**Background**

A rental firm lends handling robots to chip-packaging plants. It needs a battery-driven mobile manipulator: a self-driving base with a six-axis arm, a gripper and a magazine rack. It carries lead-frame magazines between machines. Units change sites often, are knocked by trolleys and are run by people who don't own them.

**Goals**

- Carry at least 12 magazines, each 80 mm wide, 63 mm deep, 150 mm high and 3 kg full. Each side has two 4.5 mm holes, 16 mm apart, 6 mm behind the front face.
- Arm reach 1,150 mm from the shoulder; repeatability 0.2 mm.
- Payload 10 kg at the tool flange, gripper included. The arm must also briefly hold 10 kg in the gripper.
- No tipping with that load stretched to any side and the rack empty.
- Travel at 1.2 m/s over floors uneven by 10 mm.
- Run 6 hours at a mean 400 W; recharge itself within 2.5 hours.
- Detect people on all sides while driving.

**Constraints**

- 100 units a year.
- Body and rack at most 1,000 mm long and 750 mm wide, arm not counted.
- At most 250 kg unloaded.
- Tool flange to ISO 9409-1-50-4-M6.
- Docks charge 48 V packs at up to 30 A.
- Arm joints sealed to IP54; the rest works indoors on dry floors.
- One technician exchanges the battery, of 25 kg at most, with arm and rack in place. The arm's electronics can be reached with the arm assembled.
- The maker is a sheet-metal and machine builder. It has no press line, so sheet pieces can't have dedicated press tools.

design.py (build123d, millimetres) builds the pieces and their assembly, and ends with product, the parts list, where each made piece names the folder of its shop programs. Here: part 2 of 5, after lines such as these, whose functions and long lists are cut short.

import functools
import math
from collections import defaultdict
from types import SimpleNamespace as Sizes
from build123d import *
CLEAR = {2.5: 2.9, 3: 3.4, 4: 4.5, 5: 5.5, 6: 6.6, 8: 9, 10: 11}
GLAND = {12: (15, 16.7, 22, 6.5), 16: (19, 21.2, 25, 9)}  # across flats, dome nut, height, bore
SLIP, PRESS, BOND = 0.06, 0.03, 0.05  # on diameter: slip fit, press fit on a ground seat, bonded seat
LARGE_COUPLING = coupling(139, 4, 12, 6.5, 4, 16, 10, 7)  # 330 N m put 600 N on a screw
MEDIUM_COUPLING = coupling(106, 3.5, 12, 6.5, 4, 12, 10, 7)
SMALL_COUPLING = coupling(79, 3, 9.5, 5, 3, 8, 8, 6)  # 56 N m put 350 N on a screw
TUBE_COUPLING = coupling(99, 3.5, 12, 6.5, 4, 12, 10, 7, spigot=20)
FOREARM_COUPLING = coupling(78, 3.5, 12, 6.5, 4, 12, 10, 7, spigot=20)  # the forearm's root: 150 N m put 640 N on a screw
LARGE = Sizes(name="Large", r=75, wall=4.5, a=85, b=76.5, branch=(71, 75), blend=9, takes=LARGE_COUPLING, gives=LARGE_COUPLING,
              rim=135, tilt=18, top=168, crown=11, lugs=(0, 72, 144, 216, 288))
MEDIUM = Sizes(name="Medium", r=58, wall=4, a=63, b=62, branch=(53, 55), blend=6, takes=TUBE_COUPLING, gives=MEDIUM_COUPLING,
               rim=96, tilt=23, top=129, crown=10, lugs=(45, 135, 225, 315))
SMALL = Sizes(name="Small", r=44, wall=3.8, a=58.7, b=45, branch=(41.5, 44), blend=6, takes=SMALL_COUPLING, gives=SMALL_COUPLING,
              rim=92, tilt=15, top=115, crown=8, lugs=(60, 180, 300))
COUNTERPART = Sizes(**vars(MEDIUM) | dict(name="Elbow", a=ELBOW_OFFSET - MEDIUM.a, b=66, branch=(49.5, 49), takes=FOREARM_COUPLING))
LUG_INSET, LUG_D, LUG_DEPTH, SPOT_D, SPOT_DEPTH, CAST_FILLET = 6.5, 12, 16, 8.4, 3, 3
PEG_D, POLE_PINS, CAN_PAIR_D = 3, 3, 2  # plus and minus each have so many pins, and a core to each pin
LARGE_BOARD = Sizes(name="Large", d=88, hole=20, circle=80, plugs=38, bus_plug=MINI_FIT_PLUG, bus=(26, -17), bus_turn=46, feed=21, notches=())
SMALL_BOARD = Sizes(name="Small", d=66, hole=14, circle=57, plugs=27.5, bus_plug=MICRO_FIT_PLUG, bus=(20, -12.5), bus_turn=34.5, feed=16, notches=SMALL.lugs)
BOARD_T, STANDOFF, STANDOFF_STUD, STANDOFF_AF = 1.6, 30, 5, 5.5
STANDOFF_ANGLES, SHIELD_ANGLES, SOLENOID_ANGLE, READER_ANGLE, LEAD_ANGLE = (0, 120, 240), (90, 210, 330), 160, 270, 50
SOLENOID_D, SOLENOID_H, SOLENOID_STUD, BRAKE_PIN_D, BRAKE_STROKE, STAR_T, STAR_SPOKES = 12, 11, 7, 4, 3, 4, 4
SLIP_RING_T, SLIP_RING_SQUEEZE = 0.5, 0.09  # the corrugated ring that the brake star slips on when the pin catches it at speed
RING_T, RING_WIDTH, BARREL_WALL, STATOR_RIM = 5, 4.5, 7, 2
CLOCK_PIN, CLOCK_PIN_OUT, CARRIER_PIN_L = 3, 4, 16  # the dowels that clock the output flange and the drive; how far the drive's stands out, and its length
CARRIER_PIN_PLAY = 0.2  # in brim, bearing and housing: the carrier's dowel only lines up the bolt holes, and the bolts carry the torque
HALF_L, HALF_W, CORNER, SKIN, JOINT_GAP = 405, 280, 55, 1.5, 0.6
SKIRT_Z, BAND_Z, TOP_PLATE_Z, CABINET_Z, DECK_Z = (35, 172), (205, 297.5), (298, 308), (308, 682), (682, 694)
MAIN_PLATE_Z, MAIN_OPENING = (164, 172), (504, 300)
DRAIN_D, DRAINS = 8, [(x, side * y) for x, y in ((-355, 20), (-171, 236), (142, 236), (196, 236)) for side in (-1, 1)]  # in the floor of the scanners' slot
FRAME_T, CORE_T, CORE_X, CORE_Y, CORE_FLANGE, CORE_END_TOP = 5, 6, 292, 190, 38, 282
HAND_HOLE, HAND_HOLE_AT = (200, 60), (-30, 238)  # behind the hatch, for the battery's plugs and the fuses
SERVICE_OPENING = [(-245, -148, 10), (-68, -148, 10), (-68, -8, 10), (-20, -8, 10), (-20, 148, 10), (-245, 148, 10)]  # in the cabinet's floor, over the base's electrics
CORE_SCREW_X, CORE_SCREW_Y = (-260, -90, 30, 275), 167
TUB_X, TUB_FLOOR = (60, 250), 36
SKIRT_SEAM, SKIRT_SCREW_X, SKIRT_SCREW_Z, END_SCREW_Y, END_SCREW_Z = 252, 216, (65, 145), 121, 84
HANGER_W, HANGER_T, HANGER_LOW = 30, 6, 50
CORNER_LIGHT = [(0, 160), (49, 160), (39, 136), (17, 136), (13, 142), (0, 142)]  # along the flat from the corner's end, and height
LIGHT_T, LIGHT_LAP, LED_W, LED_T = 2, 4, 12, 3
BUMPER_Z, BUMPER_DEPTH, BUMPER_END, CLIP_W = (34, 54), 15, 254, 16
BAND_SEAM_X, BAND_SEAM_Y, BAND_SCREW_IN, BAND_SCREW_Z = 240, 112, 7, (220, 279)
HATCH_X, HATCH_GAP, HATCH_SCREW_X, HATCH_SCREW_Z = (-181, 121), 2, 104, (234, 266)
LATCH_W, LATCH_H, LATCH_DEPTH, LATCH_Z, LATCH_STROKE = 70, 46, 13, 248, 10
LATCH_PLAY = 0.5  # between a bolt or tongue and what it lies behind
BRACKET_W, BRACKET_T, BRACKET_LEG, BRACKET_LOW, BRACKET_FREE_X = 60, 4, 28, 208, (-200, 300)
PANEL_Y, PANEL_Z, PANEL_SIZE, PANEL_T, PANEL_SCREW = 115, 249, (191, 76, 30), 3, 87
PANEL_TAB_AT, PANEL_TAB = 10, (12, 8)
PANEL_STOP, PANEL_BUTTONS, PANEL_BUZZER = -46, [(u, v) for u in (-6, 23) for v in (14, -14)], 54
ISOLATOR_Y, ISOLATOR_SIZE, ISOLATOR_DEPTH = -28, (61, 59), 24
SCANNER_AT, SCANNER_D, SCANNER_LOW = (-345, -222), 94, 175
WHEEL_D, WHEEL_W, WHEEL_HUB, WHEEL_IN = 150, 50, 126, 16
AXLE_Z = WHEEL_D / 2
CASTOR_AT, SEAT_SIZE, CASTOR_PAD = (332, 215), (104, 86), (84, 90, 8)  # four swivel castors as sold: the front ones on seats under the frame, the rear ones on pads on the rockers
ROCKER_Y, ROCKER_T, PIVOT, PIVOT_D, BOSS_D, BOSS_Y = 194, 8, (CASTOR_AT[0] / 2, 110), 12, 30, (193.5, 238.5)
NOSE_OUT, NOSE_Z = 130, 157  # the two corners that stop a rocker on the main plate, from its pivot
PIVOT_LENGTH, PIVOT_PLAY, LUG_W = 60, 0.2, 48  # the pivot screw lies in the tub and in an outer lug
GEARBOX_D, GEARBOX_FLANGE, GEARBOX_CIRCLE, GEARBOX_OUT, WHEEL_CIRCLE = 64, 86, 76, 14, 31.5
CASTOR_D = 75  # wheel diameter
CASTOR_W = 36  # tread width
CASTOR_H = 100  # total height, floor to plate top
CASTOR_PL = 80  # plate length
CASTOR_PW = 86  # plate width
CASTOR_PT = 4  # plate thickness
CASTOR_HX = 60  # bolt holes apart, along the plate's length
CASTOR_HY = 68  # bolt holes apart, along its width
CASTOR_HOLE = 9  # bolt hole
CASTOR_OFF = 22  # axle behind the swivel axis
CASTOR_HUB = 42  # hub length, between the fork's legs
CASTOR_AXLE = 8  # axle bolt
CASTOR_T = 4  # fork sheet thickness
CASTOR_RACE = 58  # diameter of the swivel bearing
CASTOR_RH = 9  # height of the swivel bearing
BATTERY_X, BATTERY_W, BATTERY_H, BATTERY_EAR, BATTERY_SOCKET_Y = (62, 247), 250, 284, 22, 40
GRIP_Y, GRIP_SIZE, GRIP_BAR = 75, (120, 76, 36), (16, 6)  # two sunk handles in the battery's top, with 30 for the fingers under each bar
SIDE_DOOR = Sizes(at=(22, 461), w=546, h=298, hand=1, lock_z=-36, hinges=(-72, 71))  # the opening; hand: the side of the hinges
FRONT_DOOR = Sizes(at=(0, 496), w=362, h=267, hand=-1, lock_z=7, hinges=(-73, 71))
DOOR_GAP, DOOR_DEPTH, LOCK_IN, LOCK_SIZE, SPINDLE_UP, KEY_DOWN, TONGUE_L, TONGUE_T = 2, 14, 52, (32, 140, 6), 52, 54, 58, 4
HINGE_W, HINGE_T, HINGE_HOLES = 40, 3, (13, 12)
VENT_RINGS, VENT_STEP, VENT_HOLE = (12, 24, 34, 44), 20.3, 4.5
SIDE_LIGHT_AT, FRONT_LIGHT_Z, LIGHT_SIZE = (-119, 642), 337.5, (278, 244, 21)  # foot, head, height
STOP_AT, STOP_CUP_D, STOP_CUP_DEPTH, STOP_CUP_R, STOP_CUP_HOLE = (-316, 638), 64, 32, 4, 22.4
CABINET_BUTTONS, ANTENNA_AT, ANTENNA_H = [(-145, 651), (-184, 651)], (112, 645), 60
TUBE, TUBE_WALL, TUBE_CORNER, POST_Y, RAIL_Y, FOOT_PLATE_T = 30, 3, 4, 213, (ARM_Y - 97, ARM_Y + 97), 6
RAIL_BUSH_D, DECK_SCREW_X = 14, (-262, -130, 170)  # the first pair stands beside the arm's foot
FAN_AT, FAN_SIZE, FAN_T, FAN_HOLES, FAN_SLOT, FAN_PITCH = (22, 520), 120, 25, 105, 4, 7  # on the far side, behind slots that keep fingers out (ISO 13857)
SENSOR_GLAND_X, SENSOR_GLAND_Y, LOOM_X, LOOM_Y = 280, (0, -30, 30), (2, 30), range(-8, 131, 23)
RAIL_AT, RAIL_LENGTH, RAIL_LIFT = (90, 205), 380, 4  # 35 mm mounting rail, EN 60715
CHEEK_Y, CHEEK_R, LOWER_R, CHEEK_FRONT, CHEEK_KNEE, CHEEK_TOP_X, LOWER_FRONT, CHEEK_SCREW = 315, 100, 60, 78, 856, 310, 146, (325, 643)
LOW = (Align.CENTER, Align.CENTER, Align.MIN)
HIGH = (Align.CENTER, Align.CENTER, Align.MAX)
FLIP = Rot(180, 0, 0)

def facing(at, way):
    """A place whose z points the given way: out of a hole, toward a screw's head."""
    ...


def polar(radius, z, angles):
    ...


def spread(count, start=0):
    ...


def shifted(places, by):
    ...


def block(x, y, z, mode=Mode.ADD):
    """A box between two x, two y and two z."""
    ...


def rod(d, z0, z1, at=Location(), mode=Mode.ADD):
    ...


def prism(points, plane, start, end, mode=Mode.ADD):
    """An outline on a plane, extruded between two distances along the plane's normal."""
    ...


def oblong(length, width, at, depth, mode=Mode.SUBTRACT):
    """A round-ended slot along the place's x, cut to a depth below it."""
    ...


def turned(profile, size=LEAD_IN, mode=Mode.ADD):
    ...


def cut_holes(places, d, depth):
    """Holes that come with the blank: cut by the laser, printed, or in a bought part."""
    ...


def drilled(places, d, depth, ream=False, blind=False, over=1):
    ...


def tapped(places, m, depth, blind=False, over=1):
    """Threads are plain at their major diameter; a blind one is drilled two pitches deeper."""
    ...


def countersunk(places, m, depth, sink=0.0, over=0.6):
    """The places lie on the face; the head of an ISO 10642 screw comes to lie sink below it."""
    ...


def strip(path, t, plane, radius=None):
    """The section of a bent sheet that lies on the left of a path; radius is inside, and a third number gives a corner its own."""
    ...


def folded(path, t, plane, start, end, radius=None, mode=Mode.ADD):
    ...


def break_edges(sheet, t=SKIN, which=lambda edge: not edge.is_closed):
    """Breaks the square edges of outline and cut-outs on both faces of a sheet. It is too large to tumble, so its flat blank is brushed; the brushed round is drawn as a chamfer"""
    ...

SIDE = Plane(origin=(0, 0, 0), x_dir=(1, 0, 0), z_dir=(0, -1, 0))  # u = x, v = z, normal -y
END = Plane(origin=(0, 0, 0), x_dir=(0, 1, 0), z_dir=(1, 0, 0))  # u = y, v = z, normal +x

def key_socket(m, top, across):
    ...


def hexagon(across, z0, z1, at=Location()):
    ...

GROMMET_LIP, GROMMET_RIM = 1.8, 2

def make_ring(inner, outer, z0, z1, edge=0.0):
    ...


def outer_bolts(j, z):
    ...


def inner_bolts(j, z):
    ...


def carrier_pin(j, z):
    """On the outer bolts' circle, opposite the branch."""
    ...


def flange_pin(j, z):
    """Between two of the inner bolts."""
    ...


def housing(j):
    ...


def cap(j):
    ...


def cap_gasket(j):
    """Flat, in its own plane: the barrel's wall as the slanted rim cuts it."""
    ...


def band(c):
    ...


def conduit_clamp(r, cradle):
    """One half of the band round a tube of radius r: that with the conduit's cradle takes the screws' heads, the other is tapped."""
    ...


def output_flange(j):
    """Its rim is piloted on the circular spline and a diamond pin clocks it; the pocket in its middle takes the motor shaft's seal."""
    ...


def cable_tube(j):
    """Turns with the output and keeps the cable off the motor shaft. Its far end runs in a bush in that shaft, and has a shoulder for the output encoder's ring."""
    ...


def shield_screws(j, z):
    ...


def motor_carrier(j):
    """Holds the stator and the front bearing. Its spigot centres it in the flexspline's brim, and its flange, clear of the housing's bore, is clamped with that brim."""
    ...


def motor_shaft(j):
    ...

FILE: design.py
def standoff_places(j, z):
    return polar(j.board.circle / 2, z, STANDOFF_ANGLES)


def solenoid_place(j):
    return Rot(0, 0, SOLENOID_ANGLE) * Pos(j.pin_r, 0, j.shield_top)


READER_L, READER_W, READER_H, LEAD_LIP = 11, 16, 7, 0.6


def reader_place(j):
    return Rot(0, 0, READER_ANGLE) * Pos(j.journal + RING_WIDTH + 0.6 + READER_L / 2, 0, j.shield_top)


def reader_screws(j, z):
    return [reader_place(j) * Pos(1, side * 5, z) for side in (-1, 1)]


def lead_place(j):
    return Rot(0, 0, LEAD_ANGLE) * Pos(j.motor / 2 - 5, 0, j.shield_top)


def end_shield(j):
    seat, pilot, floor = j.ball[1] / 2 + 0.012, j.motor / 2 - SLIP / 2, j.rear_bearing + j.ball[2]
    with BuildPart() as part:
        turned([(seat, j.rear_bearing - 0.5), (pilot, j.rear_bearing - 0.5), (pilot, j.barrel_top), (j.barrel, j.barrel_top), (j.barrel, j.shield_top), (seat - 2, j.shield_top), (seat - 2, floor + 0.1), (seat, floor + 0.1)], 0.4)
        depth = j.shield + 1.5
        drilled(shield_screws(j, j.shield_top), CLEAR[3], j.shield)
        drilled([lead_place(j)], j.lead_hole, depth)
        tapped(standoff_places(j, j.shield_top) + reader_screws(j, 0), 3, depth)
        tapped([solenoid_place(j)], 6, depth)
    return part.part


def brake_star(j):
    """Its spokes end with the pin, and pass inside the motor's plug under the board."""
    tip, hub = j.pin_r + BRAKE_PIN_D / 2, j.pin_r - 5
    with BuildPart() as part:
        with BuildSketch():
            Circle(hub)
            with PolarLocations((tip + hub - 2) / 2, STAR_SPOKES, SOLENOID_ANGLE + 180 / STAR_SPOKES):
                RectangleRounded(tip - hub + 2, 6, 1)
        extrude(amount=STAR_T)
        drilled([Pos(0, 0, STAR_T)], j.clip.d + 2 * SLIP_RING_T, STAR_T, ream=True)
    return part.part


def slip_ring(j):
    """Its corrugations are drawn as a plain ring"""
    return make_ring(j.clip.d, j.clip.d + 2 * SLIP_RING_T + SLIP_RING_SQUEEZE, 0, STAR_T)


def drive_board(b):
    back, apart = b.bus_plug.pegs
    pegs = [Pos(x - back, y + side * apart / 2, BOARD_T) for x, y in (b.bus, (-b.feed, 0)) for side in (-1, 1)]
    with BuildPart() as part:
        with BuildSketch():
            Circle(b.d / 2)
            Circle(b.hole / 2, mode=Mode.SUBTRACT)
            for place in polar(SMALL.r - LUG_INSET, 0, b.notches):
                with Locations(place):
                    Circle(LUG_D / 2 + 0.6, mode=Mode.SUBTRACT)
        extrude(amount=BOARD_T)
        cut_holes(polar(b.circle / 2, BOARD_T, STANDOFF_ANGLES), 3.2, BOARD_T)
        cut_holes(pegs, PEG_D, BOARD_T)  # for the bus plugs' pegs
    return part.part


def bearing_outer(j):
    with BuildPart() as part:
        turned([(j.race / 2 + 0.1, j.spline_top), (j.bore / 2 - SLIP / 2, j.spline_top), (j.bore / 2 - SLIP / 2, j.bearing_top), (j.race / 2 + 0.1, j.bearing_top)])
        cut_holes(outer_bolts(j, j.spline_top), CLEAR[j.bolt], j.bearing_w)
        cut_holes([carrier_pin(j, j.bearing_top)], CLOCK_PIN + CARRIER_PIN_PLAY, CARRIER_PIN_L / 2)
    return part.part


def bearing_inner(j):
    with BuildPart() as part:
        turned([(j.pitch / 2 + 1.5, j.spline_top), (j.race / 2, j.spline_top), (j.race / 2, j.bearing_top - 1), (j.pitch / 2 + 1.5, j.bearing_top - 1)])
        cut_holes(inner_bolts(j, j.spline_top), j.bolt, j.bearing_w - 3)
    return part.part


def circular_spline(j):
    """Its fine teeth are drawn as a smooth face"""
    with BuildPart() as part:
        turned([(j.pitch / 2 + 0.1, j.plate), (j.spline / 2, j.plate), (j.spline / 2, j.spline_top), (j.pitch / 2 + 0.1, j.spline_top)], 0.3)
        cut_holes(inner_bolts(j, j.plate), CLEAR[j.bolt], j.spline_w)
        cut_holes([flange_pin(j, j.plate) * FLIP], CLOCK_PIN + 0.03, CLOCK_PIN_OUT + 1)
    return part.part


def flexspline(j):
    r, rim = j.pitch / 2, j.bore / 2 - SLIP / 2
    with BuildPart() as part:
        turned([(r - 1, j.plate + 0.5), (r, j.plate + 0.5), (r, j.spline_top), (r - 0.4, j.spline_top + 1), (r - 0.4, j.bearing_top - 1), (r + 1, j.bearing_top + 0.4), (j.race / 2 + 1, j.bearing_top + 0.4),
                (j.race / 2 + 1, j.bearing_top), (rim, j.bearing_top), (rim, j.brim_top), (j.race / 2 + 1, j.brim_top), (j.race / 2 + 1, j.bearing_top + 1), (r + 0.7, j.bearing_top + 1), (r - 1, j.bearing_top - 0.7)], 0)
        cut_holes(outer_bolts(j, j.bearing_top), CLEAR[j.bolt], j.brim)
        cut_holes([carrier_pin(j, j.brim_top)], CLOCK_PIN + CARRIER_PIN_PLAY, j.brim)
    return part.part


def wave_generator(j):
    """The cam with its thin ball bearing; its ellipse of a few tenths is drawn round"""
    r, low, high = j.pitch / 2 - 1.1, j.plate + 0.5, j.spline_top
    with BuildPart() as part:
        turned([(j.nose, low), (r, low), (r, high), (0.9 * r, high), (0.9 * r, high - 2), (0.78 * r, high - 2), (0.78 * r, high), (j.nose, high)], 0.2)
    return part.part


def stator(j):
    r, gap, top = j.motor / 2, j.gap_d / 2, j.stack_z + j.stack
    coil = r - STATOR_RIM - 1
    with BuildPart() as part:
        turned([(gap + 1, j.stack_z - j.windings), (coil, j.stack_z - j.windings), (coil, j.stack_z), (r, j.stack_z, 0), (r, top, 0), (coil, top), (coil, top + j.windings - 1), (gap + 1, top + j.windings - 1),
                (gap + 1, top), (gap, top, 0), (gap, j.stack_z, 0), (gap + 1, j.stack_z)], 1.2)
    return part.part


def rotor(j):
    return make_ring(j.rotor, j.gap_d - 1.2, j.stack_z, j.stack_z + j.stack, 0.3)


def make_solenoid():
    """Tubular, with its return spring inside; drawn with power on and the pin clear of the star."""
    with BuildPart() as part:
        rod(6, -SOLENOID_STUD, 0)
        rod(SOLENOID_D, 0, SOLENOID_H)
        rod(BRAKE_PIN_D + 0.1, SOLENOID_H - 8, SOLENOID_H, mode=Mode.SUBTRACT)
    return part.part


def make_brake_pin():
    with BuildPart() as part:
        turned([(0, SOLENOID_H - 8), (BRAKE_PIN_D / 2, SOLENOID_H - 8), (BRAKE_PIN_D / 2, SOLENOID_H + 1.5), (0, SOLENOID_H + 1.5)])
    return part.part


def make_motor_reader():
    with BuildPart() as part:
        Box(READER_L, READER_W, READER_H, align=LOW)
        cut_holes([Pos(1, side * 5, READER_H) for side in (-1, 1)], CLEAR[3], READER_H)
    return part.part


def make_output_reader():
    with BuildPart() as part:
        Box(6, 10, 4.4, align=HIGH)
    return part.part


def make_lead_bush(j):
    r = j.lead_hole / 2 - BOND / 2
    with BuildPart() as part:
        turned([(r - 0.5, -j.shield), (r, -j.shield), (r, 0), (r + 1, 0), (r + 1, LEAD_LIP), (r - 0.5, LEAD_LIP)], 0.2)
    return part.part


def make_standoff():
    with BuildPart() as part:
        hexagon(STANDOFF_AF, 0, STANDOFF)
        rod(3, -STANDOFF_STUD, 0)
        rod(3, STANDOFF - 8, STANDOFF, mode=Mode.SUBTRACT)
    return part.part


def make_large_housing():
    return housing(LARGE)


def make_medium_housing():
    return housing(MEDIUM)


def make_small_housing():
    return housing(SMALL)


def make_large_cap():
    return cap(LARGE)


def make_medium_cap():
    return cap(MEDIUM)


def make_small_cap():
    return cap(SMALL)


def make_large_cap_gasket():
    return cap_gasket(LARGE)


def make_medium_cap_gasket():
    return cap_gasket(MEDIUM)


def make_small_cap_gasket():
    return cap_gasket(SMALL)


def make_large_output_flange():
    return output_flange(LARGE)


def make_medium_output_flange():
    return output_flange(MEDIUM)


def make_small_output_flange():
    return output_flange(SMALL)


def make_large_motor_carrier():
    return motor_carrier(LARGE)


def make_medium_motor_carrier():
    return motor_carrier(MEDIUM)


def make_small_motor_carrier():
    return motor_carrier(SMALL)


def make_large_motor_shaft():
    return motor_shaft(LARGE)


def make_medium_motor_shaft():
    return motor_shaft(MEDIUM)


def make_small_motor_shaft():
    return motor_shaft(SMALL)


def make_large_end_shield():
    return end_shield(LARGE)


def make_medium_end_shield():
    return end_shield(MEDIUM)


def make_small_end_shield():
    return end_shield(SMALL)


def make_large_cable_tube():
    return cable_tube(LARGE)


def make_medium_cable_tube():
    return cable_tube(MEDIUM)


def make_small_cable_tube():
    return cable_tube(SMALL)


def make_elbow_counterpart():
    return housing(COUNTERPART)


def make_large_brake_star():
    return brake_star(LARGE)


def make_small_brake_star():
    return brake_star(SMALL)


def make_large_drive_board():
    return drive_board(LARGE_BOARD)


def make_small_drive_board():
    return drive_board(SMALL_BOARD)


def make_large_band():
    return band(LARGE_COUPLING)


def make_medium_band():
    return band(MEDIUM_COUPLING)


def make_small_band():
    return band(SMALL_COUPLING)


def make_tube_band():
    return band(TUBE_COUPLING)


def make_forearm_band():
    return band(FOREARM_COUPLING)


def make_upper_clamp():
    return conduit_clamp(TUBE_COUPLING.outer, True)


def make_upper_clamp_back():
    return conduit_clamp(TUBE_COUPLING.outer, False)


def make_forearm_clamp():
    return conduit_clamp(SMALL_COUPLING.outer, True)


def make_forearm_clamp_back():
    return conduit_clamp(SMALL_COUPLING.outer, False)


# ================================================================ base
TURN = Rot(0, 0, 180)
INSIDE = CORNER - SKIN


def on_side(x, z):
    """On the near side's outer face: x to the right, y up, z outward."""
    return Plane(origin=(x, -HALF_W, z), x_dir=(1, 0, 0), z_dir=(0, -1, 0)).location


def on_front(y, z):
    return Plane(origin=(-HALF_L, y, z), x_dir=(0, -1, 0), z_dir=(-1, 0, 0)).location


def on_far(x, z):
    return TURN * on_side(-x, z)


def both(places):
    """With their twins, half a turn round the robot."""
    return [*places, *[TURN * p for p in places]]


def grid(us, vs, z=0.0):
    return [Pos(u, v, z) for u in us for v in vs]


def under(frame, places):
    return [frame * p for p in places]


def plate(length, width, radius, z0, z1, at=Location(), mode=Mode.ADD):
    with BuildSketch(Plane(at).offset(z0)) as sketch:
        RectangleRounded(length, width, radius)
    extrude(sketch.sketch, amount=z1 - z0, mode=mode)


def window(width, height, at, radius=1.0):
    plate(width, height, radius, -SKIN - 1, 1, at, Mode.SUBTRACT)


def wrap(path, z):
    """Sheet that follows the body's outline, anticlockwise from above."""
    folded(path, SKIN, Plane.XY, *z, INSIDE)


def tray(width, height, depth, t, sides=4):
    """A pan with its outer face on z = 0 and its flanges toward -z; with three sides the one at -x is open."""
    u, v, flat = width / 2, height / 2, 2.5 * t
    folded([(u, -depth), (u, 0), (-u, 0), *[(-u, -depth)] * (sides == 4)], t, SIDE, -v + flat, v - flat)
    folded([(v, -depth), (v, 0), (-v, 0), (-v, -depth)], t, END, -u + flat * (sides == 4), u - flat)


def make_main_plate():
    with BuildPart() as part:
        plate(2 * (HALF_L - SKIN) - 0.6, 2 * (HALF_W - SKIN) - 0.6, INSIDE, *MAIN_PLATE_Z)
        plate(*MAIN_OPENING, 8, *MAIN_PLATE_Z, mode=Mode.SUBTRACT)
        cut_holes([Pos(x, y, MAIN_PLATE_Z[1]) for x, y in DRAINS], DRAIN_D, MAIN_PLATE_Z[1] - MAIN_PLATE_Z[0])
        break_edges(part, MAIN_PLATE_Z[1] - MAIN_PLATE_Z[0])
    return part.part


def threaded_bush(d, length, m):
    """Plug-welded into a hole, and tapped afterwards."""
    with BuildPart() as part:
        rod(d, -length, 0)
        tapped([Location()], m, length)
    return part.part


def unit(what, size, at, turn, grams, finish, ports):
    """A bought electric unit that stands on two ears; ports: its sockets, along its top."""
    return Sizes(what=what, size=size, place=Pos(*at) * Rot(0, 0, turn), grams=grams, finish=finish, ports=ports)


FLOOR, EAR, EAR_T, PORT_H = TUB_FLOOR + FRAME_T, 13, 2, 8
BASE_UNITS = {
    "Navigation controller": [unit("navigation controller with inertial sensor and three Ethernet ports, 24 V 12 W", (150, 112, 38), (-188, 0, FLOOR), 90, 750, "#2a55b0 paint", 8)],
    "Wheel driver": [unit("servo driver 48 V 15 A, 45 A peak, CAN, with 24 V logic supply, safe stop inputs and brake output", (110, 30, 95), (-178, y, FLOOR), 0, 450, "black paint", 5) for y in (-125, 125)],
    "Contactor": [unit("DC contactor 48 V 100 A with precharge stage, 24 V coil", (40, 40, 55), (-88, y, FLOOR), 90, 190, "black plastic", 3) for y in (-112, -44)],
    "Fuse box": [unit("fuse box 58 V with minus bar and fuses of 80, 25, 20, 20 and 15 A", (130, 24, 30), (-88, 70, FLOOR), 90, 260, "red plastic", 9)],
}
CABINET_UNITS = {
    "Arm controller": [unit("arm controller 48 V DC, 20 A, with separate 24 V logic supply and safety inputs", (425, 168, 150), (-232, 0, CABINET_Z[0]), 90, 4300, "aluminium", 7)],
    "Vision computer": [unit("fanless computer 24 V 60 W, power over Ethernet", (190, 140, 65), (-35, -125, CABINET_Z[0]), 90, 2000, "dark grey paint", 4)],
}
RAIL_UNITS = {  # width, depth, height, place along the rail
    "Converter": Sizes(what="DC/DC converter 48 V to 24 V 20 A, rail mount", size=(86, 125, 128), x=-110, grams=1370, finish="aluminium", ports=4, rows=1),
    "Safety controller": Sizes(what="two-channel safety controller 24 V with speed monitor and timed relay outputs, rail mount", size=(90, 110, 114), x=-15, grams=620, finish="yellow plastic", ports=12, rows=2),
    "Network switch": Sizes(what="Ethernet switch with radio client 24 V, rail mount", size=(52, 110, 105), x=60, grams=520, finish="dark grey paint", ports=6, rows=1),
    "Terminal group": Sizes(what="fused terminals and input/output module 24 V, rail mount", size=(70, 90, 60), x=135, grams=350, finish="grey plastic", ports=10, rows=2),
}
for u in RAIL_UNITS.values():
    u.place = Pos(RAIL_AT[0] + u.x, RAIL_AT[1], CABINET_Z[0] + RAIL_LIFT)


def ear_places(u, z=EAR_T):
    return grid((-(u.size[0] + EAR) / 2 - 1, (u.size[0] + EAR) / 2 + 1), (0,), z)


def port_place(u, k):
    """The mouth of a unit's socket number k; those of a rail unit stand in rows across the rail."""
    if not hasattr(u, "rows"):
        return Pos(((k + 0.5) / u.ports - 0.5) * u.size[0], 0, u.size[2] + PORT_H)
    row, along = divmod(k, u.ports // u.rows)
    return Pos(((row + 0.5) / u.rows - 0.5) * u.size[0], ((along + 0.5) * u.rows / u.ports - 0.5) * u.size[1], u.size[2] + PORT_H)


def unit_case(u):
    plate(*u.size[:2], 2, 0, u.size[2])
    for k in range(u.ports):
        plate(11, 11, 1, -PORT_H, 0, port_place(u, k))


def make_unit(u):
    with BuildPart() as part:
        unit_case(u)
        plate(u.size[0] + 2 * EAR, min(u.size[1], 60), 2, 0, EAR_T)
        cut_holes(ear_places(u), CLEAR[4], EAR_T)
    return part.part


def unit_holes(units):
    return [p for kind in units.values() for u in kind for p in under(u.place, ear_places(u, 0))]


def tub(x):
    folded([(-CORE_Y, MAIN_PLATE_Z[0]), (-CORE_Y, TUB_FLOOR), (CORE_Y, TUB_FLOOR), (CORE_Y, MAIN_PLATE_Z[0])], FRAME_T, END, *x)


def pivot_place(side, y):
    return facing((PIVOT[0], side * y, PIVOT[1]), (0, side, 0))


def make_front_tub():
    with BuildPart() as part:
        tub((-TUB_X[1], -TUB_X[0]))
        tapped(unit_holes(BASE_UNITS), 4, FRAME_T)
        break_edges(part, FRAME_T)
    return part.part


def make_pivot_lug():
    """On the pivot's axis at its outer face; y points up to the main plate."""
    half = LUG_W / 2
    with BuildPart() as part:
        prism([(-half, -half, 16), (half, -half, 16), (half, MAIN_PLATE_Z[0] - PIVOT[1]), (-half, MAIN_PLATE_Z[0] - PIVOT[1])], Plane.XY, -ROCKER_T, 0)
        drilled([Location()], PIVOT_D + PIVOT_PLAY, ROCKER_T)
    return part.part


def make_rear_tub():
    with BuildPart() as part:
        tub(TUB_X)
        drilled([pivot_place(side, CORE_Y) for side in (-1, 1)], 10 + PIVOT_PLAY, FRAME_T)
        break_edges(part, FRAME_T)
    return part.part


CORE_SCREWS = grid(CORE_SCREW_X, (-CORE_SCREW_Y,), TOP_PLATE_Z[0])


def make_core_wall():
    with BuildPart() as part:
        folded([(CORE_FLANGE - CORE_Y, TOP_PLATE_Z[0]), (-CORE_Y, TOP_PLATE_Z[0]), (-CORE_Y, MAIN_PLATE_Z[1])], CORE_T, END, -CORE_X, CORE_X)
        oblong(*HAND_HOLE, on_side(*HAND_HOLE_AT) * Pos(0, 0, CORE_Y - HALF_W + 1), CORE_T + 2)
        tapped(CORE_SCREWS, 6, CORE_T)
        break_edges(part, CORE_T)
    return part.part


def make_core_end():
    with BuildPart() as part:
        block((-CORE_X, FRAME_T - CORE_X), (CORE_T - CORE_Y, CORE_Y - CORE_T), (MAIN_PLATE_Z[1], CORE_END_TOP))
        oblong(300, 50, on_front(0, PANEL_Z) * Pos(0, 0, CORE_X - HALF_L + 1), FRAME_T + 2)
        break_edges(part, FRAME_T)
    return part.part


def castor_screws(z):
    return [p * FLIP for p in grid((-CASTOR_HX / 2, CASTOR_HX / 2), (-CASTOR_HY / 2, CASTOR_HY / 2), z)]


def make_castor_seat():
    half, high = SEAT_SIZE[0] / 2, MAIN_PLATE_Z[0] - CASTOR_H
    with BuildPart() as part:
        folded([(-half, high), (-half, 0), (half, 0), (half, high)], FRAME_T, SIDE, -SEAT_SIZE[1] / 2, SEAT_SIZE[1] / 2)
        drilled(castor_screws(0), CLEAR[8], FRAME_T)
    return part.part


def make_skirt_hanger():
    with BuildPart() as part:
        block((-HANGER_W / 2, HANGER_W / 2), (HANGER_LOW, MAIN_PLATE_Z[0]), (-SKIN - HANGER_T, -SKIN))
        tapped(grid((0,), (*SKIRT_SCREW_Z, END_SCREW_Z), -SKIN), 4, HANGER_T)
    return part.part


def axle_frame(side):
    """On the wheel's axis at the rocker's inner face, z outward."""
    return Plane(origin=(0, side * ROCKER_Y, AXLE_Z), x_dir=(1, 0, 0), z_dir=(0, side, 0)).location


def gearbox_screws(z):
    return [p * FLIP for p in polar(GEARBOX_CIRCLE / 2, z, spread(4))]


def make_rocker():
    """The same plate serves either side; its faces lie to each side of y = 0."""
    eye, pad_top, half = GEARBOX_FLANGE / 2 + 5, CASTOR_H + CASTOR_PAD[2], ROCKER_T / 2
    heel, toe = CASTOR_AT[0] - CASTOR_PAD[0] / 2 - 6, CASTOR_AT[0] + CASTOR_PAD[0] / 2
    shape = [(-eye, AXLE_Z - eye, 36), (eye - 16, AXLE_Z - eye, 36), (2 * eye, PIVOT[1] - BOSS_D, 40), (PIVOT[0] + LUG_W, PIVOT[1] - BOSS_D, 40), (heel, pad_top, 10), (toe, pad_top), (toe, pad_top + 16, 8),
             (PIVOT[0] + NOSE_OUT, NOSE_Z), (PIVOT[0] - NOSE_OUT, NOSE_Z), (-eye, AXLE_Z + eye - 8, 30)]
    axle = Plane(origin=(0, -half, AXLE_Z), x_dir=(1, 0, 0), z_dir=(0, 1, 0)).location
    with BuildPart() as part:
        prism(shape, SIDE, -half, half)
        cut_holes([axle * FLIP], GEARBOX_D + 0.4, ROCKER_T)
        cut_holes([pivot_place(1, half)], BOSS_D + 0.4, ROCKER_T)
        tapped(under(axle, gearbox_screws(0)), 5, ROCKER_T)
        break_edges(part, ROCKER_T)
    return part.part


def make_castor_pad():
    with BuildPart() as part:
        plate(*CASTOR_PAD[:2], 6, 0, CASTOR_PAD[2])
        tapped(castor_screws(0), 8, CASTOR_PAD[2])
    return part.part


BUSH_D, BUSH_L, BUSH_FLANGE, BUSH_PRESS = 18, 9, (24, 3), 0.04

def make_pivot_boss():
    """Bored under size, and reamed H7 after welding."""
    length, rough = BOSS_Y[1] - BOSS_Y[0], BUSH_D / 2 - 0.15
    with BuildPart() as part:
        turned([(rough, 0), (BOSS_D / 2, 0), (BOSS_D / 2, length), (rough, length)], 0.7)
        drilled([Pos(0, 0, length)], BUSH_D, length, ream=True)
    return part.part


def make_pivot_bush():
    r, flange = BUSH_D / 2 + BUSH_PRESS / 2, BUSH_FLANGE[0] / 2
    with BuildPart() as part:
        turned([(PIVOT_D / 2 + 0.03, -BUSH_L), (r, -BUSH_L), (r, 0), (flange, 0), (flange, BUSH_FLANGE[1]), (PIVOT_D / 2 + 0.03, BUSH_FLANGE[1])], 0.3)
    return part.part


def make_shoulder_screw(length):
    """ISO 7379, shoulder 12, M10; origin at the shoulder's end."""
    with BuildPart() as part:
        turned([(0, -16), (5, -16), (5, 0), (PIVOT_D / 2, 0, 0), (PIVOT_D / 2, length), (9, length, 0), (9, length + 8), (0, length + 8)])
        key_socket(10, length + 8, 6)
    return part.part


def make_wheel_gearbox():
    with BuildPart() as part:
        turned([(0, -55), (GEARBOX_D / 2, -55), (GEARBOX_D / 2, -5), (GEARBOX_FLANGE / 2, -5), (GEARBOX_FLANGE / 2, 0), (GEARBOX_D / 2, 0), (GEARBOX_D / 2, ROCKER_T), (20.05, ROCKER_T), (20.05, -10), (0, -10)])
        cut_holes(gearbox_screws(-5), CLEAR[5], 5)
    return part.part


MOTOR_PLUG, MOTOR_PLUG_Z = 33, (-135, -165)  # the mouths of its two sockets, from the axis and along it


def make_wheel_motor():
    with BuildPart() as part:
        plate(60, 60, 8, -150, -55)
        plate(54, 54, 12, -178, -150)
        for z in MOTOR_PLUG_Z:
            block((-20, -MOTOR_PLUG), (-8, 8), (z - 8, z + 8))
    return part.part


def wheel_screws(z):
    return polar(WHEEL_CIRCLE / 2, z, spread(6))


def make_wheel_gearbox_output():
    with BuildPart() as part:
        turned([(0, -9.95), (20, -9.95), (20, GEARBOX_OUT), (0, GEARBOX_OUT)])
        cut_holes(wheel_screws(GEARBOX_OUT), 5, 10)
    return part.part


def make_wheel_hub():
    web, out = GEARBOX_OUT + 8, WHEEL_IN + WHEEL_W
    with BuildPart() as part:
        turned([(6, GEARBOX_OUT), (20.05, GEARBOX_OUT), (20.05, GEARBOX_OUT - 3), (28, GEARBOX_OUT - 3), (28, WHEEL_IN), (WHEEL_HUB / 2, WHEEL_IN), (WHEEL_HUB / 2, out), (WHEEL_HUB / 2 - 7, out), (WHEEL_HUB / 2 - 10, web), (6, web)])
        cut_holes(wheel_screws(web), CLEAR[5], 8)
    return part.part


def make_tyre():
    return make_ring(WHEEL_HUB, WHEEL_D, WHEEL_IN, WHEEL_IN + WHEEL_W, 3)


def make_castor_plate():
    with BuildPart() as plate:
        with Locations((0, 0, -CASTOR_PT / 2)):
            Box(CASTOR_PL, CASTOR_PW, CASTOR_PT)
        fillet(plate.edges().filter_by(Axis.Z), 2.5 * CASTOR_PT)
        with GridLocations(CASTOR_HX, CASTOR_HY, 2, 2):
            Hole(CASTOR_HOLE / 2)
        with Locations((0, 0, -CASTOR_PT)):  # upper ball race
            Cone(0.36 * CASTOR_RACE, 0.46 * CASTOR_RACE, 0.45 * CASTOR_RH, rotation=(180, 0, 0), align=(Align.CENTER, Align.CENTER, Align.MIN))
        floor = CASTOR_PT + CASTOR_RH + CASTOR_T
        with Locations((0, 0, -floor / 2 - 0.2)):  # king pin, riveted under the fork
            Cylinder(CASTOR_AXLE / 2 + 1, floor + 0.4 - CASTOR_PT)
        with Locations((0, 0, -floor - 0.2)):
            Cone(0.8 * CASTOR_AXLE + 1, 0.6 * CASTOR_AXLE, 0.3 * CASTOR_AXLE, rotation=(180, 0, 0), align=(Align.CENTER, Align.CENTER, Align.MIN))
        Cylinder(0.8 * CASTOR_AXLE, CASTOR_PT, mode=Mode.SUBTRACT)  # the pin's head lies sunk in the plate
    return plate.part


def make_castor_fork():
    top, axle = -CASTOR_PT - CASTOR_RH, CASTOR_D / 2 - CASTOR_H
    with BuildPart() as fork:
        with BuildSketch(Plane.YZ):  # bent sheet: a crown and two legs
            with Locations((0, top - CASTOR_H)):
                RectangleRounded(CASTOR_HUB + 2 * CASTOR_T, 2 * CASTOR_H, 2.5 * CASTOR_T)
                RectangleRounded(CASTOR_HUB, 2 * CASTOR_H - 2 * CASTOR_T, 1.5 * CASTOR_T, mode=Mode.SUBTRACT)
        extrude(amount=2 * CASTOR_D, both=True)
        with BuildSketch(Plane.XZ):  # outline from the side
            with Locations((-CASTOR_OFF, axle)):
                Circle(1.3 * CASTOR_AXLE)
            with Locations((0, top - CASTOR_RH / 2)):
                Rectangle(CASTOR_RACE, CASTOR_RH)
            make_hull()
        extrude(amount=CASTOR_D, both=True, mode=Mode.INTERSECT)
        with Locations((0, 0, top)):  # lower ball race
            Cone(CASTOR_RACE / 2, 0.46 * CASTOR_RACE, 0.5 * CASTOR_RH, align=(Align.CENTER, Align.CENTER, Align.MIN))
        with Locations((0, 0, top)):
            Cylinder(CASTOR_AXLE / 2 + 1.1, 3 * CASTOR_RH, mode=Mode.SUBTRACT)
        with Locations(Location((-CASTOR_OFF, 0, axle), (90, 0, 0))):
            Cylinder(CASTOR_AXLE / 2, CASTOR_HUB + 2 * CASTOR_T + 1.6 * CASTOR_AXLE)
        for side in (-1, 1):  # bolt head and nut
            with BuildSketch(Plane((-CASTOR_OFF, side * (CASTOR_HUB / 2 + CASTOR_T), axle), (1, 0, 0), (0, side, 0))):
                RegularPolygon(0.8 * CASTOR_AXLE, 6, major_radius=False)
            extrude(amount=0.65 * CASTOR_AXLE)
    return fork.part


def make_castor_wheel():
    with BuildPart() as wheel:
        with Locations(Location((-CASTOR_OFF, 0, CASTOR_D / 2 - CASTOR_H), (90, 0, 0))):
            Cylinder(CASTOR_D / 2, CASTOR_W)
        fillet(wheel.edges().filter_by(GeomType.CIRCLE), 0.16 * CASTOR_W)
        for side in (-1, 1):
            with Locations(Location((-CASTOR_OFF, side * CASTOR_W / 2, CASTOR_D / 2 - CASTOR_H), (90, 0, 0))):
                Cylinder(0.38 * CASTOR_D, 0.06 * CASTOR_W, mode=Mode.SUBTRACT)  # the rim lies in from the tread
                Cylinder(0.33 * CASTOR_D, 0.6 * CASTOR_W, mode=Mode.SUBTRACT)
        with Locations(Location((-CASTOR_OFF, 0, CASTOR_D / 2 - CASTOR_H), (90, 0, 0))):
            Cylinder(0.9 * CASTOR_AXLE + 2, CASTOR_HUB - 0.4)
            Cylinder(CASTOR_AXLE / 2 + 0.1, 2 * CASTOR_HUB, mode=Mode.SUBTRACT)
    return wheel.part


BATTERY_EAR_T, BATTERY_TOP, BATTERY_MIDDLE = 3, FLOOR + BATTERY_H, Pos(sum(BATTERY_X) / 2, 0, 0)
BATTERY_SCREWS = grid((BATTERY_X[0] + 35, BATTERY_X[1] - 35), [side * (BATTERY_W / 2 + BATTERY_EAR - 8) for side in (-1, 1)], TOP_PLATE_Z[1])


def make_battery():
    """Origin under the robot's middle; its two sockets face the front. It stands in the tub, and its ears are screwed to the cabinet's floor.
    It lifts by its handles into the cabinet, and leaves by the side door."""
    with BuildPart() as part:
        plate(BATTERY_X[1] - BATTERY_X[0], BATTERY_W, 5, FLOOR, BATTERY_TOP, BATTERY_MIDDLE)
        for side in (-1, 1):
            edge, grip = side * BATTERY_W / 2, BATTERY_MIDDLE * Pos(0, side * GRIP_Y, BATTERY_TOP)
            folded([(edge - side, BATTERY_TOP - 1), (edge - side, TOP_PLATE_Z[1]), (edge + side * BATTERY_EAR, TOP_PLATE_Z[1])][::side], BATTERY_EAR_T, END, BATTERY_X[0] + 25, BATTERY_X[1] - 25, 2)
            block((BATTERY_X[0] - 5, BATTERY_X[0]), (side * BATTERY_SOCKET_Y - 24, side * BATTERY_SOCKET_Y + 24), (225, 250))
            plate(*GRIP_SIZE[:2], 8, -GRIP_SIZE[2], 0, grip, Mode.SUBTRACT)
            plate(GRIP_SIZE[0] + 4, GRIP_BAR[0], 1, -GRIP_BAR[1], 0, grip)
        cut_holes(shifted(BATTERY_SCREWS, BATTERY_EAR_T), CLEAR[5], BATTERY_EAR_T)
    return part.part


END_SCREWS = [on_front(side * END_SCREW_Y, END_SCREW_Z) for side in (-1, 1)]
SIDE_SCREWS = [on_side(side * SKIRT_SCREW_X, z) for side in (-1, 1) for z in SKIRT_SCREW_Z]
CORNER_FRAME = Pos(CORNER - HALF_L, CORNER - HALF_W, 0)  # the near front corner's centre
CORNER_FRAMES = both([CORNER_FRAME, Pos(CORNER - HALF_L, HALF_W - CORNER, 0) * Rot(0, 0, -90)])
SMALL_GROMMET, LARGE_GROMMET = (8, 5), (18, 14)  # hole, bore
BUMPER_LEAD = on_front(0, sum(BUMPER_Z) / 2 + 1)
CHARGE_LEAD = on_front(0, END_SCREW_Z)


def skirt_end(rear):
    seam = SKIRT_SEAM + JOINT_GAP / 2
    with BuildPart() as part:
        wrap([(-seam, HALF_W), (-HALF_L, HALF_W), (-HALF_L, -HALF_W), (-seam, -HALF_W)], SKIRT_Z)
        with BuildPart(mode=Mode.PRIVATE) as light:
            block((-CORNER - 1, 0), (-CORNER - 1, 0), (CORNER_LIGHT[-1][1], CORNER_LIGHT[0][1]))
            prism(CORNER_LIGHT, SIDE, 0, CORNER + 1)
            prism(CORNER_LIGHT, END, -CORNER - 1, 0)
        with Locations(*CORNER_FRAMES[:2]):
            add(light.part, mode=Mode.SUBTRACT)
        cut_holes(END_SCREWS, CLEAR[4], SKIN)
        cut_holes([BUMPER_LEAD], SMALL_GROMMET[0], SKIN)
        if rear:
            cut_holes([CHARGE_LEAD], LARGE_GROMMET[0], SKIN)
        break_edges(part)
    return part.part


def make_front_skirt():
    return skirt_end(False)


def make_rear_skirt():
    return skirt_end(True)


def make_side_skirt():
    with BuildPart() as part:
        block((JOINT_GAP / 2 - SKIRT_SEAM, SKIRT_SEAM - JOINT_GAP / 2), (-HALF_W, SKIN - HALF_W), SKIRT_Z)
        cut_holes(SIDE_SCREWS, CLEAR[4], SKIN)
        break_edges(part)
    return part.part


def corner_strip(radius, t, reach, z):
    with BuildPart() as part:
        folded([(-radius, reach), (-radius, -radius), (reach, -radius)], t, Plane.XY, *z, radius - t)
    return part.part


def make_corner_diffuser():
    return corner_strip(INSIDE - 0.05, LIGHT_T, CORNER_LIGHT[1][0] + LIGHT_LAP, (CORNER_LIGHT[2][1] - LIGHT_LAP, MAIN_PLATE_Z[0] - 1))


def make_corner_lamp():
    return corner_strip(INSIDE - LIGHT_T - 0.1, LED_T, CORNER_LIGHT[1][0], (144, 144 + LED_W))


def make_bumper():
    """A switching edge of D section, formed to the skirt."""
    with BuildPart() as part:
        out = BUMPER_DEPTH
        folded([(-BUMPER_END, HALF_W + out), (-HALF_L - out, HALF_W + out), (-HALF_L - out, -HALF_W - out), (-BUMPER_END, -HALF_W - out)], out - 0.05, Plane.XY, *BUMPER_Z, CORNER + 0.05)
        outer = [e for e in part.edges() if e.bounding_box().size.Z < 0.1 and (abs(e.center().Y) > HALF_W + out - 1 or e.center().X < 1 - HALF_L - out or e.geom_type == GeomType.CIRCLE and e.radius > CORNER + 1)]
        fillet(outer, 9)
        rod(SMALL_GROMMET[0] + 2 * GROMMET_RIM + 1, 0, GROMMET_LIP + 0.2, BUMPER_LEAD, Mode.SUBTRACT)  # where its lead leaves
    return part.part


def make_bumper_clip():
    """Stuck on over the bumper's end and round the skirt's lower edge; origin on the skirt's face, at floor level."""
    low, high, out = BUMPER_Z[0] - 1.5, BUMPER_Z[1] + 1.5, BUMPER_DEPTH + 1.5
    with BuildPart() as part:
        folded([(high - 6, -SKIN - 1.5), (low, -SKIN - 1.5), (low, out), (high, out), (high, 1)][::-1], 1.5, END, -CLIP_W / 2, CLIP_W / 2, 0.3)
    return part.part


def make_charge_contact():
    """Two copper bars on an insulating block."""
    with BuildPart() as part:
        plate(2 * END_SCREW_Y + 24, 50, 5, 0, 3)
        for v in (-12, 12):
            plate(180, 12, 2, 3, 9, Pos(0, v, 0))
        cut_holes(grid((-END_SCREW_Y, END_SCREW_Y), (0,), 3), CLEAR[4], 3)
        rod(LARGE_GROMMET[0] + 2 * GROMMET_RIM + 1, 0, GROMMET_LIP + 0.2, mode=Mode.SUBTRACT)  # where its lead leaves
    return part.part


STRAP_T = 2.6


def make_earth_strap():
    with BuildPart() as part:
        block((-8, 8), (0, SKIRT_SCREW_Z[0] + 8), (0, STRAP_T))
        cut_holes([Pos(0, SKIRT_SCREW_Z[0], STRAP_T)], CLEAR[4], STRAP_T)
    return part.part


# Band brackets: behind the scanner covers' two ends and the hatch's screws, and one more for each long panel
COVER_BRACKETS = [on_side(-BAND_SEAM_X - BAND_SCREW_IN, 0), on_front(-BAND_SEAM_Y - BAND_SCREW_IN, 0)]
BRACKETS = [*both(COVER_BRACKETS), on_side(HATCH_SCREW_X, 0), on_far(BRACKET_FREE_X[0], 0), on_side(BRACKET_FREE_X[1], 0)]
COVER_SCREWS = [b * Pos(0, z, 0) for b in COVER_BRACKETS for z in BAND_SCREW_Z]
HATCH_SCREWS = [on_side(HATCH_SCREW_X, z) for z in HATCH_SCREW_Z]


def bracket_screws(z):
    """From the cabinet's floor."""
    return [facing((u, z, -20), (0, 1, 0)) for u in (-18, 18)]


def make_band_bracket():
    with BuildPart() as part:
        folded([(TOP_PLATE_Z[0], -SKIN - BRACKET_LEG), (TOP_PLATE_Z[0], -SKIN), (BRACKET_LOW, -SKIN)], BRACKET_T, END, -BRACKET_W / 2, BRACKET_W / 2)
        tapped(bracket_screws(TOP_PLATE_Z[0]) + grid((0,), (*BAND_SCREW_Z, *HATCH_SCREW_Z), -SKIN), 4, BRACKET_T)
    return part.part


def make_scanner_cover():
    with BuildPart() as part:
        wrap([(-HALF_L, -BAND_SEAM_Y - JOINT_GAP), (-HALF_L, -HALF_W), (-BAND_SEAM_X - JOINT_GAP, -HALF_W)], BAND_Z)
        cut_holes(COVER_SCREWS, CLEAR[4], SKIN)
        break_edges(part)
    return part.part


PANEL = on_front(PANEL_Y, PANEL_Z)
PANEL_SCREWS = grid((-PANEL_SCREW, PANEL_SCREW), (0,))
ISOLATOR = on_front(ISOLATOR_Y, PANEL_Z)
CLINCH = {3: (4.2, 6.3, 1.5), 4: (5.4, 7.9, 2)}  # shank, body, height


def make_clinch_nut(m):
    shank, body, height = CLINCH[m]
    with BuildPart() as part:
        turned([(m / 2, -0.9), (shank / 2, -0.9), (shank / 2, 0), (body / 2, 0), (body / 2, height), (m / 2, height)], 0)
    return part.part


def make_front_band():
    with BuildPart() as part:
        wrap([(BAND_SEAM_X, HALF_W), (-HALF_L, HALF_W), (-HALF_L, -BAND_SEAM_Y)], BAND_Z)
        window(142, 56, PANEL * Pos(3, 0, 0), 8)
        window(*ISOLATOR_SIZE, ISOLATOR)
        cut_holes(under(PANEL, PANEL_SCREWS), CLINCH[4][0], SKIN)
        break_edges(part)
    return part.part


def make_rear_band():
    with BuildPart() as part:
        wrap([(HATCH_X[1], -HALF_W), (HALF_L, -HALF_W), (HALF_L, BAND_SEAM_Y)], BAND_Z)
        break_edges(part)
    return part.part


def make_band_filler():
    with BuildPart() as part:
        block((-BAND_SEAM_X, HATCH_X[0]), (-HALF_W, SKIN - HALF_W), BAND_Z)
        break_edges(part)
    return part.part


LATCH = on_side(HATCH_X[0] + HATCH_GAP + LATCH_W / 2, LATCH_Z)


def make_hatch():
    with BuildPart() as part:
        block((HATCH_X[0] + HATCH_GAP, HATCH_X[1] - HATCH_GAP), (-HALF_W, SKIN - HALF_W), (BAND_Z[0], BAND_Z[1] - HATCH_GAP))
        window(LATCH_W + 10, LATCH_H, LATCH * Pos(-5, 0, 0))
        cut_holes(HATCH_SCREWS, CLEAR[4], SKIN)
        break_edges(part)
    return part.part


LATCH_HOLES = grid((-28, -10), (0,))
LATCH_SCREWS = [p * FLIP for p in LATCH_HOLES]
BOLT_Z, KNOB_X = (6.1, LATCH_DEPTH - SKIN - LATCH_PLAY), -22


def make_hatch_recess():
    with BuildPart() as part:
        tray(LATCH_W + SKIN, LATCH_H + 2 * SKIN, LATCH_DEPTH, SKIN, 3)
        cut_holes(LATCH_HOLES, CLEAR[3], SKIN)
    return part.part


def make_latch_case():
    """Origin on the recess's floor."""
    with BuildPart() as part:
        oblong(32, 12, Pos(-19, 0, LATCH_DEPTH - 0.5), LATCH_DEPTH - 0.5, Mode.ADD)
        block((-40, -6), (-3.1, 3.1), (BOLT_Z[0] - 0.1, BOLT_Z[1] + 0.1), Mode.SUBTRACT)
        block((KNOB_X - 2, KNOB_X + LATCH_STROKE + 2), (-2.1, 2.1), (BOLT_Z[1], LATCH_DEPTH), Mode.SUBTRACT)
        cut_holes(LATCH_SCREWS, 3, 5.2)
    return part.part


def make_latch_bolt():
    """Shot: it lies behind the neighbouring panel."""
    with BuildPart() as part:
        block((-46, KNOB_X + 4), (-3, 3), BOLT_Z)
        block((KNOB_X - 2, KNOB_X + 2), (-2, 2), (BOLT_Z[1], LATCH_DEPTH + 1.5))
    return part.part


def make_isolator_recess():
    with BuildPart() as part:
        tray(ISOLATOR_SIZE[0] + 2 * SKIN, ISOLATOR_SIZE[1] + 2 * SKIN, ISOLATOR_DEPTH, SKIN)
        cut_holes([Location()], 22.4, SKIN)
    return part.part


def make_control_panel():
    with BuildPart() as part:
        plate(*PANEL_SIZE, 0, PANEL_T)
        plate(PANEL_TAB[0], 2 * PANEL_TAB[1], 4, 0, PANEL_T, Pos(PANEL_TAB_AT, PANEL_SIZE[1] / 2, 0))
        cut_holes(grid((PANEL_STOP, PANEL_BUZZER), (0,), PANEL_T), 22.4, PANEL_T)
        cut_holes([Pos(u, v, PANEL_T) for u, v in PANEL_BUTTONS], 16.3, PANEL_T)
        cut_holes(shifted(PANEL_SCREWS, PANEL_T), CLEAR[4], PANEL_T)
    return part.part


def make_panel_part(d, length, bezel, height):
    """A threaded barrel that goes through a panel on z = 0, and its bezel."""
    with BuildPart() as part:
        turned([(0, -length), (d / 2, -length), (d / 2, 0), (bezel / 2, 0, 0), (bezel / 2, height, 1), (0.36 * bezel, height, 0), (0.36 * bezel, height - 0.6), (0.33 * bezel, height - 0.6), (0.33 * bezel, height, 0), (0, height)])
    return part.part


def make_panel_nut(d):
    with BuildPart() as part:
        hexagon(d + 4, 0, 4)
        Hole(d / 2)
    return part.part


def make_stop_head():
    with BuildPart() as part:
        turned([(0, 8), (9, 8), (9, 14), (17, 15), (17, 22), (14, 26), (0, 27.5)], 0)
    return part.part


def make_stop_plate():
    return make_ring(22.4, 54, 0, 0.8)


def make_isolator_key():
    """A round knob with a grip, and an eye for a padlock."""
    with BuildPart() as part:
        turned([(0, 6), (17, 6), (17, 16, 2), (0, 16)])
        plate(9, 30, 4, 16, 22)
        rod(16, 12, 15, Pos(6, -18, 0))
        rod(9, 12, 15, Pos(6.5, -20, 0), Mode.SUBTRACT)
    return part.part


SCANNER_SCREWS = polar(36, 0, (60, 240))  # clear of the cabinet's post
SCANNER_PLUGS = [Pos(0, 0, z) * Rot(0, 0, 80) * Pos(SCANNER_D / 2 + 10, 0, 0) for z in (-48, -66)]  # supply with safety signals, and Ethernet


def make_scanner():
    """Hangs from z = 0; the lowest part, in the slot, is its window."""
    r, low = SCANNER_D / 2, SCANNER_LOW - TOP_PLATE_Z[0]
    with BuildPart() as part:
        turned([(0, low), (r, low, 1.5), (r, low + 10), (r - 3, low + 10), (r - 5, low + 34), (r, low + 34), (r, 0), (0, 0)])
        for plug in SCANNER_PLUGS:
            rod(14, -12, 0, plug * Rot(0, 90, 0))
        cut_holes(SCANNER_SCREWS, 5, 12)
    return part.part


POST_X = HALF_L - SKIN - TUBE / 2
POSTS = [(sx, sy) for sx in (-1, 1) for sy in (-1, 1)]
FOOT_PLATE_HOLES = grid((-38,), (-16, 16))


def foot_frame(sx, sy):
    return Pos(sx * POST_X, sy * POST_Y, CABINET_Z[0]) * Rot(0, 0, 90 - 90 * sx)


RAIL_FRAME = Pos(*RAIL_AT, CABINET_Z[0])
RAIL_SCREWS = grid((10 - RAIL_LENGTH / 2, 0, RAIL_LENGTH / 2 - 10), (0,))
SCANNERS = both([Pos(*SCANNER_AT, TOP_PLATE_Z[0])])
LOOM = dict(zip(("arm supply", "near scanner", "front bumper", "panel stop", "near driver", "far driver", "converter", "navigation supply", "navigation data", "near coil", "far coil", "rear bumper", "far scanner"),
                grid(LOOM_X, LOOM_Y, TOP_PLATE_Z[1])))  # a gland for each cable between base and cabinet


def loom_glands(m):
    return [place for name, place in LOOM.items() if m == (16 if name in ("arm supply", "converter") else 12)]


def make_top_plate():
    t = TOP_PLATE_Z[1] - TOP_PLATE_Z[0]
    with BuildPart() as part:
        plate(2 * HALF_L, 2 * HALF_W, CORNER, *TOP_PLATE_Z)
        plate(BATTERY_X[1] - BATTERY_X[0] + 16, BATTERY_W + 6, 8, *TOP_PLATE_Z, BATTERY_MIDDLE, Mode.SUBTRACT)
        prism(SERVICE_OPENING, Plane.XY, *TOP_PLATE_Z, Mode.SUBTRACT)
        for m in GLAND:
            tapped(loom_glands(m), m, t)
        tapped(BATTERY_SCREWS, 5, t)
        countersunk(shifted(both(CORE_SCREWS), t), 6, t)
        countersunk([p for s in SCANNERS for p in under(s, shifted(SCANNER_SCREWS, t))], 5, t)
        countersunk([p for b in BRACKETS for p in under(b, bracket_screws(TOP_PLATE_Z[1]))], 4, t)
        tapped([p for post in POSTS for p in under(foot_frame(*post), FOOT_PLATE_HOLES)], 8, t)
        tapped(unit_holes(CABINET_UNITS) + under(RAIL_FRAME, RAIL_SCREWS), 4, t)
        break_edges(part, t)
    return part.part


# ================================================================ cabinet
SIDE_DOOR.frame, FRONT_DOOR.frame = on_side(*SIDE_DOOR.at), on_front(*FRONT_DOOR.at)
LIGHTS = [on_side(*SIDE_LIGHT_AT), on_front(0, FRONT_LIGHT_Z), on_far(*SIDE_LIGHT_AT)]
ANTENNAS = [on_side(*ANTENNA_AT), on_far(*ANTENNA_AT)]
CHEEK_SCREWS = [on_side(*CHEEK_SCREW), on_far(*CHEEK_SCREW)]
FAN, FAN_SCREWS = on_far(*FAN_AT), grid((-FAN_HOLES / 2, FAN_HOLES / 2), (-FAN_HOLES / 2, FAN_HOLES / 2))
STOP_CUPS = [on_side(*STOP_AT), on_far(*STOP_AT)]


def hinge_frames(door):
    """In the door's coordinates, with x toward the cabinet's side of the hinge."""
    return [Pos(door.hand * (door.w - DOOR_GAP) / 2, v, 0) * Rot(0, 0, 90 - 90 * door.hand) for v in door.hinges]


def leaf_screws(side, z=0.0):
    return grid((side * HINGE_HOLES[0],), (-HINGE_HOLES[1], HINGE_HOLES[1]), z)


def lock_frame(door):
    return Pos(-door.hand * (door.w / 2 - LOCK_IN), door.lock_z, 0)


LOCK_SCREWS = [p * FLIP for p in grid((0,), (-62, 20), -SKIN)]


def vent(at, rings):
    cut_holes([at, *[at * p for k, count in enumerate(rings) for p in polar((k + 1) * VENT_STEP, 0, spread(count, 90))]], VENT_HOLE, SKIN)


def make_cabinet_shell():
    foot, head, high = LIGHT_SIZE
    with BuildPart() as part:
        wrap([(HALF_L, 0.1), (HALF_L, HALF_W), (-HALF_L, HALF_W), (-HALF_L, -HALF_W), (HALF_L, -HALF_W), (HALF_L, -0.1)], CABINET_Z)
        for door in (SIDE_DOOR, FRONT_DOOR):
            window(door.w, door.h, door.frame)
            cut_holes([p for h in hinge_frames(door) for p in under(door.frame * h, leaf_screws(1))], CLINCH[3][0], SKIN)
        for light in LIGHTS:
            prism([(-foot / 2, -high / 2, 2), (foot / 2, -high / 2, 2), (head / 2, high / 2, 2), (-head / 2, high / 2, 2)], Plane(light), -SKIN - 1, 1, Mode.SUBTRACT)
        cut_holes(STOP_CUPS, STOP_CUP_D + 0.4, SKIN)
        cut_holes([on_front(*at) for at in CABINET_BUTTONS] + ANTENNAS, 16.3, SKIN)
        cut_holes(CHEEK_SCREWS, CLINCH[4][0], SKIN)
        cut_holes(under(FAN, FAN_SCREWS), CLEAR[4], SKIN)
        for v in range(-7 * FAN_PITCH, 8 * FAN_PITCH, FAN_PITCH):  # the fan's outlet
            oblong(2 * math.sqrt((FAN_SIZE / 2 - 3) ** 2 - v ** 2), FAN_SLOT, FAN * Pos(0, v, 1), SKIN + 2)
        seam = part.edges().filter_by(Axis.Z).filter_by_position(Axis.Y, -SKIN, SKIN)  # is welded shut
        break_edges(part, which=lambda edge: not edge.is_closed and edge not in seam)
    return part.part


def make_stop_cup():
    r = STOP_CUP_D / 2
    with BuildPart() as part:
        revolve(strip([(STOP_CUP_HOLE / 2, 0), (r, 0), (r, STOP_CUP_DEPTH)], SKIN, Plane.XZ, STOP_CUP_R), axis=Axis.Z)
    return part.part


def square_tube(length):
    with BuildPart() as part:
        plate(TUBE, TUBE, TUBE_CORNER, 0, length)
        plate(TUBE - 2 * TUBE_WALL, TUBE - 2 * TUBE_WALL, TUBE_CORNER - TUBE_WALL, 0, length, mode=Mode.SUBTRACT)
    return part.part


POST_LENGTH = CABINET_Z[1] - CABINET_Z[0] - FOOT_PLATE_T
CROSS_LENGTH, CROSS_X = 2 * POST_Y + TUBE - 8, POST_X - TUBE
LONG_LENGTH = 2 * CROSS_X - TUBE


def make_cabinet_post():
    return square_tube(POST_LENGTH)


def cabinet_rail(length, holes):
    """Along z, with its top face toward +y."""
    with BuildPart() as part:
        add(square_tube(length))
        drilled([facing((0, TUBE / 2, length / 2 + at), (0, 1, 0)) for at in holes], RAIL_BUSH_D, TUBE)
    return part.part


def make_rail_bush():
    return threaded_bush(RAIL_BUSH_D, TUBE, 8)


def make_cross_rail():
    return cabinet_rail(CROSS_LENGTH, RAIL_Y)


def make_long_rail():
    return cabinet_rail(LONG_LENGTH, DECK_SCREW_X)


def make_post_foot():
    with BuildPart() as part:
        prism([(-52, -30, 5), (TUBE / 2 - 5, -30, 5), (TUBE / 2 - 1, -TUBE / 2, 3), (TUBE / 2 - 1, TUBE / 2, 3), (TUBE / 2 - 5, 30, 5), (-52, 30, 5)], Plane.XY, 0, FOOT_PLATE_T)
        cut_holes(shifted(FOOT_PLATE_HOLES, FOOT_PLATE_T), CLEAR[8], FOOT_PLATE_T)
        cut_holes([Pos(0, 0, FOOT_PLATE_T)], 8, FOOT_PLATE_T)  # drains the post
    return part.part


def door_leaf(door):
    with BuildPart() as part:
        tray(door.w - 2 * DOOR_GAP, door.h - 2 * DOOR_GAP, DOOR_DEPTH, SKIN)
        cut_holes([p for h in hinge_frames(door) for p in under(h, leaf_screws(-1))], CLINCH[3][0], SKIN)
        cut_holes([lock_frame(door) * Pos(0, SPINDLE_UP, 0)], 20.4, SKIN)
        cut_holes(under(lock_frame(door), LOCK_SCREWS), CLEAR[4], SKIN)
        if door is SIDE_DOOR:
            vent(Location(), VENT_RINGS)
        break_edges(part, which=lambda edge: not edge.is_closed or edge.arc_center.length < (len(VENT_RINGS) + 1) * VENT_STEP)  # round the vent's holes too
    return part.part


def make_side_door():
    return door_leaf(SIDE_DOOR)


def make_front_door():
    return door_leaf(FRONT_DOOR)
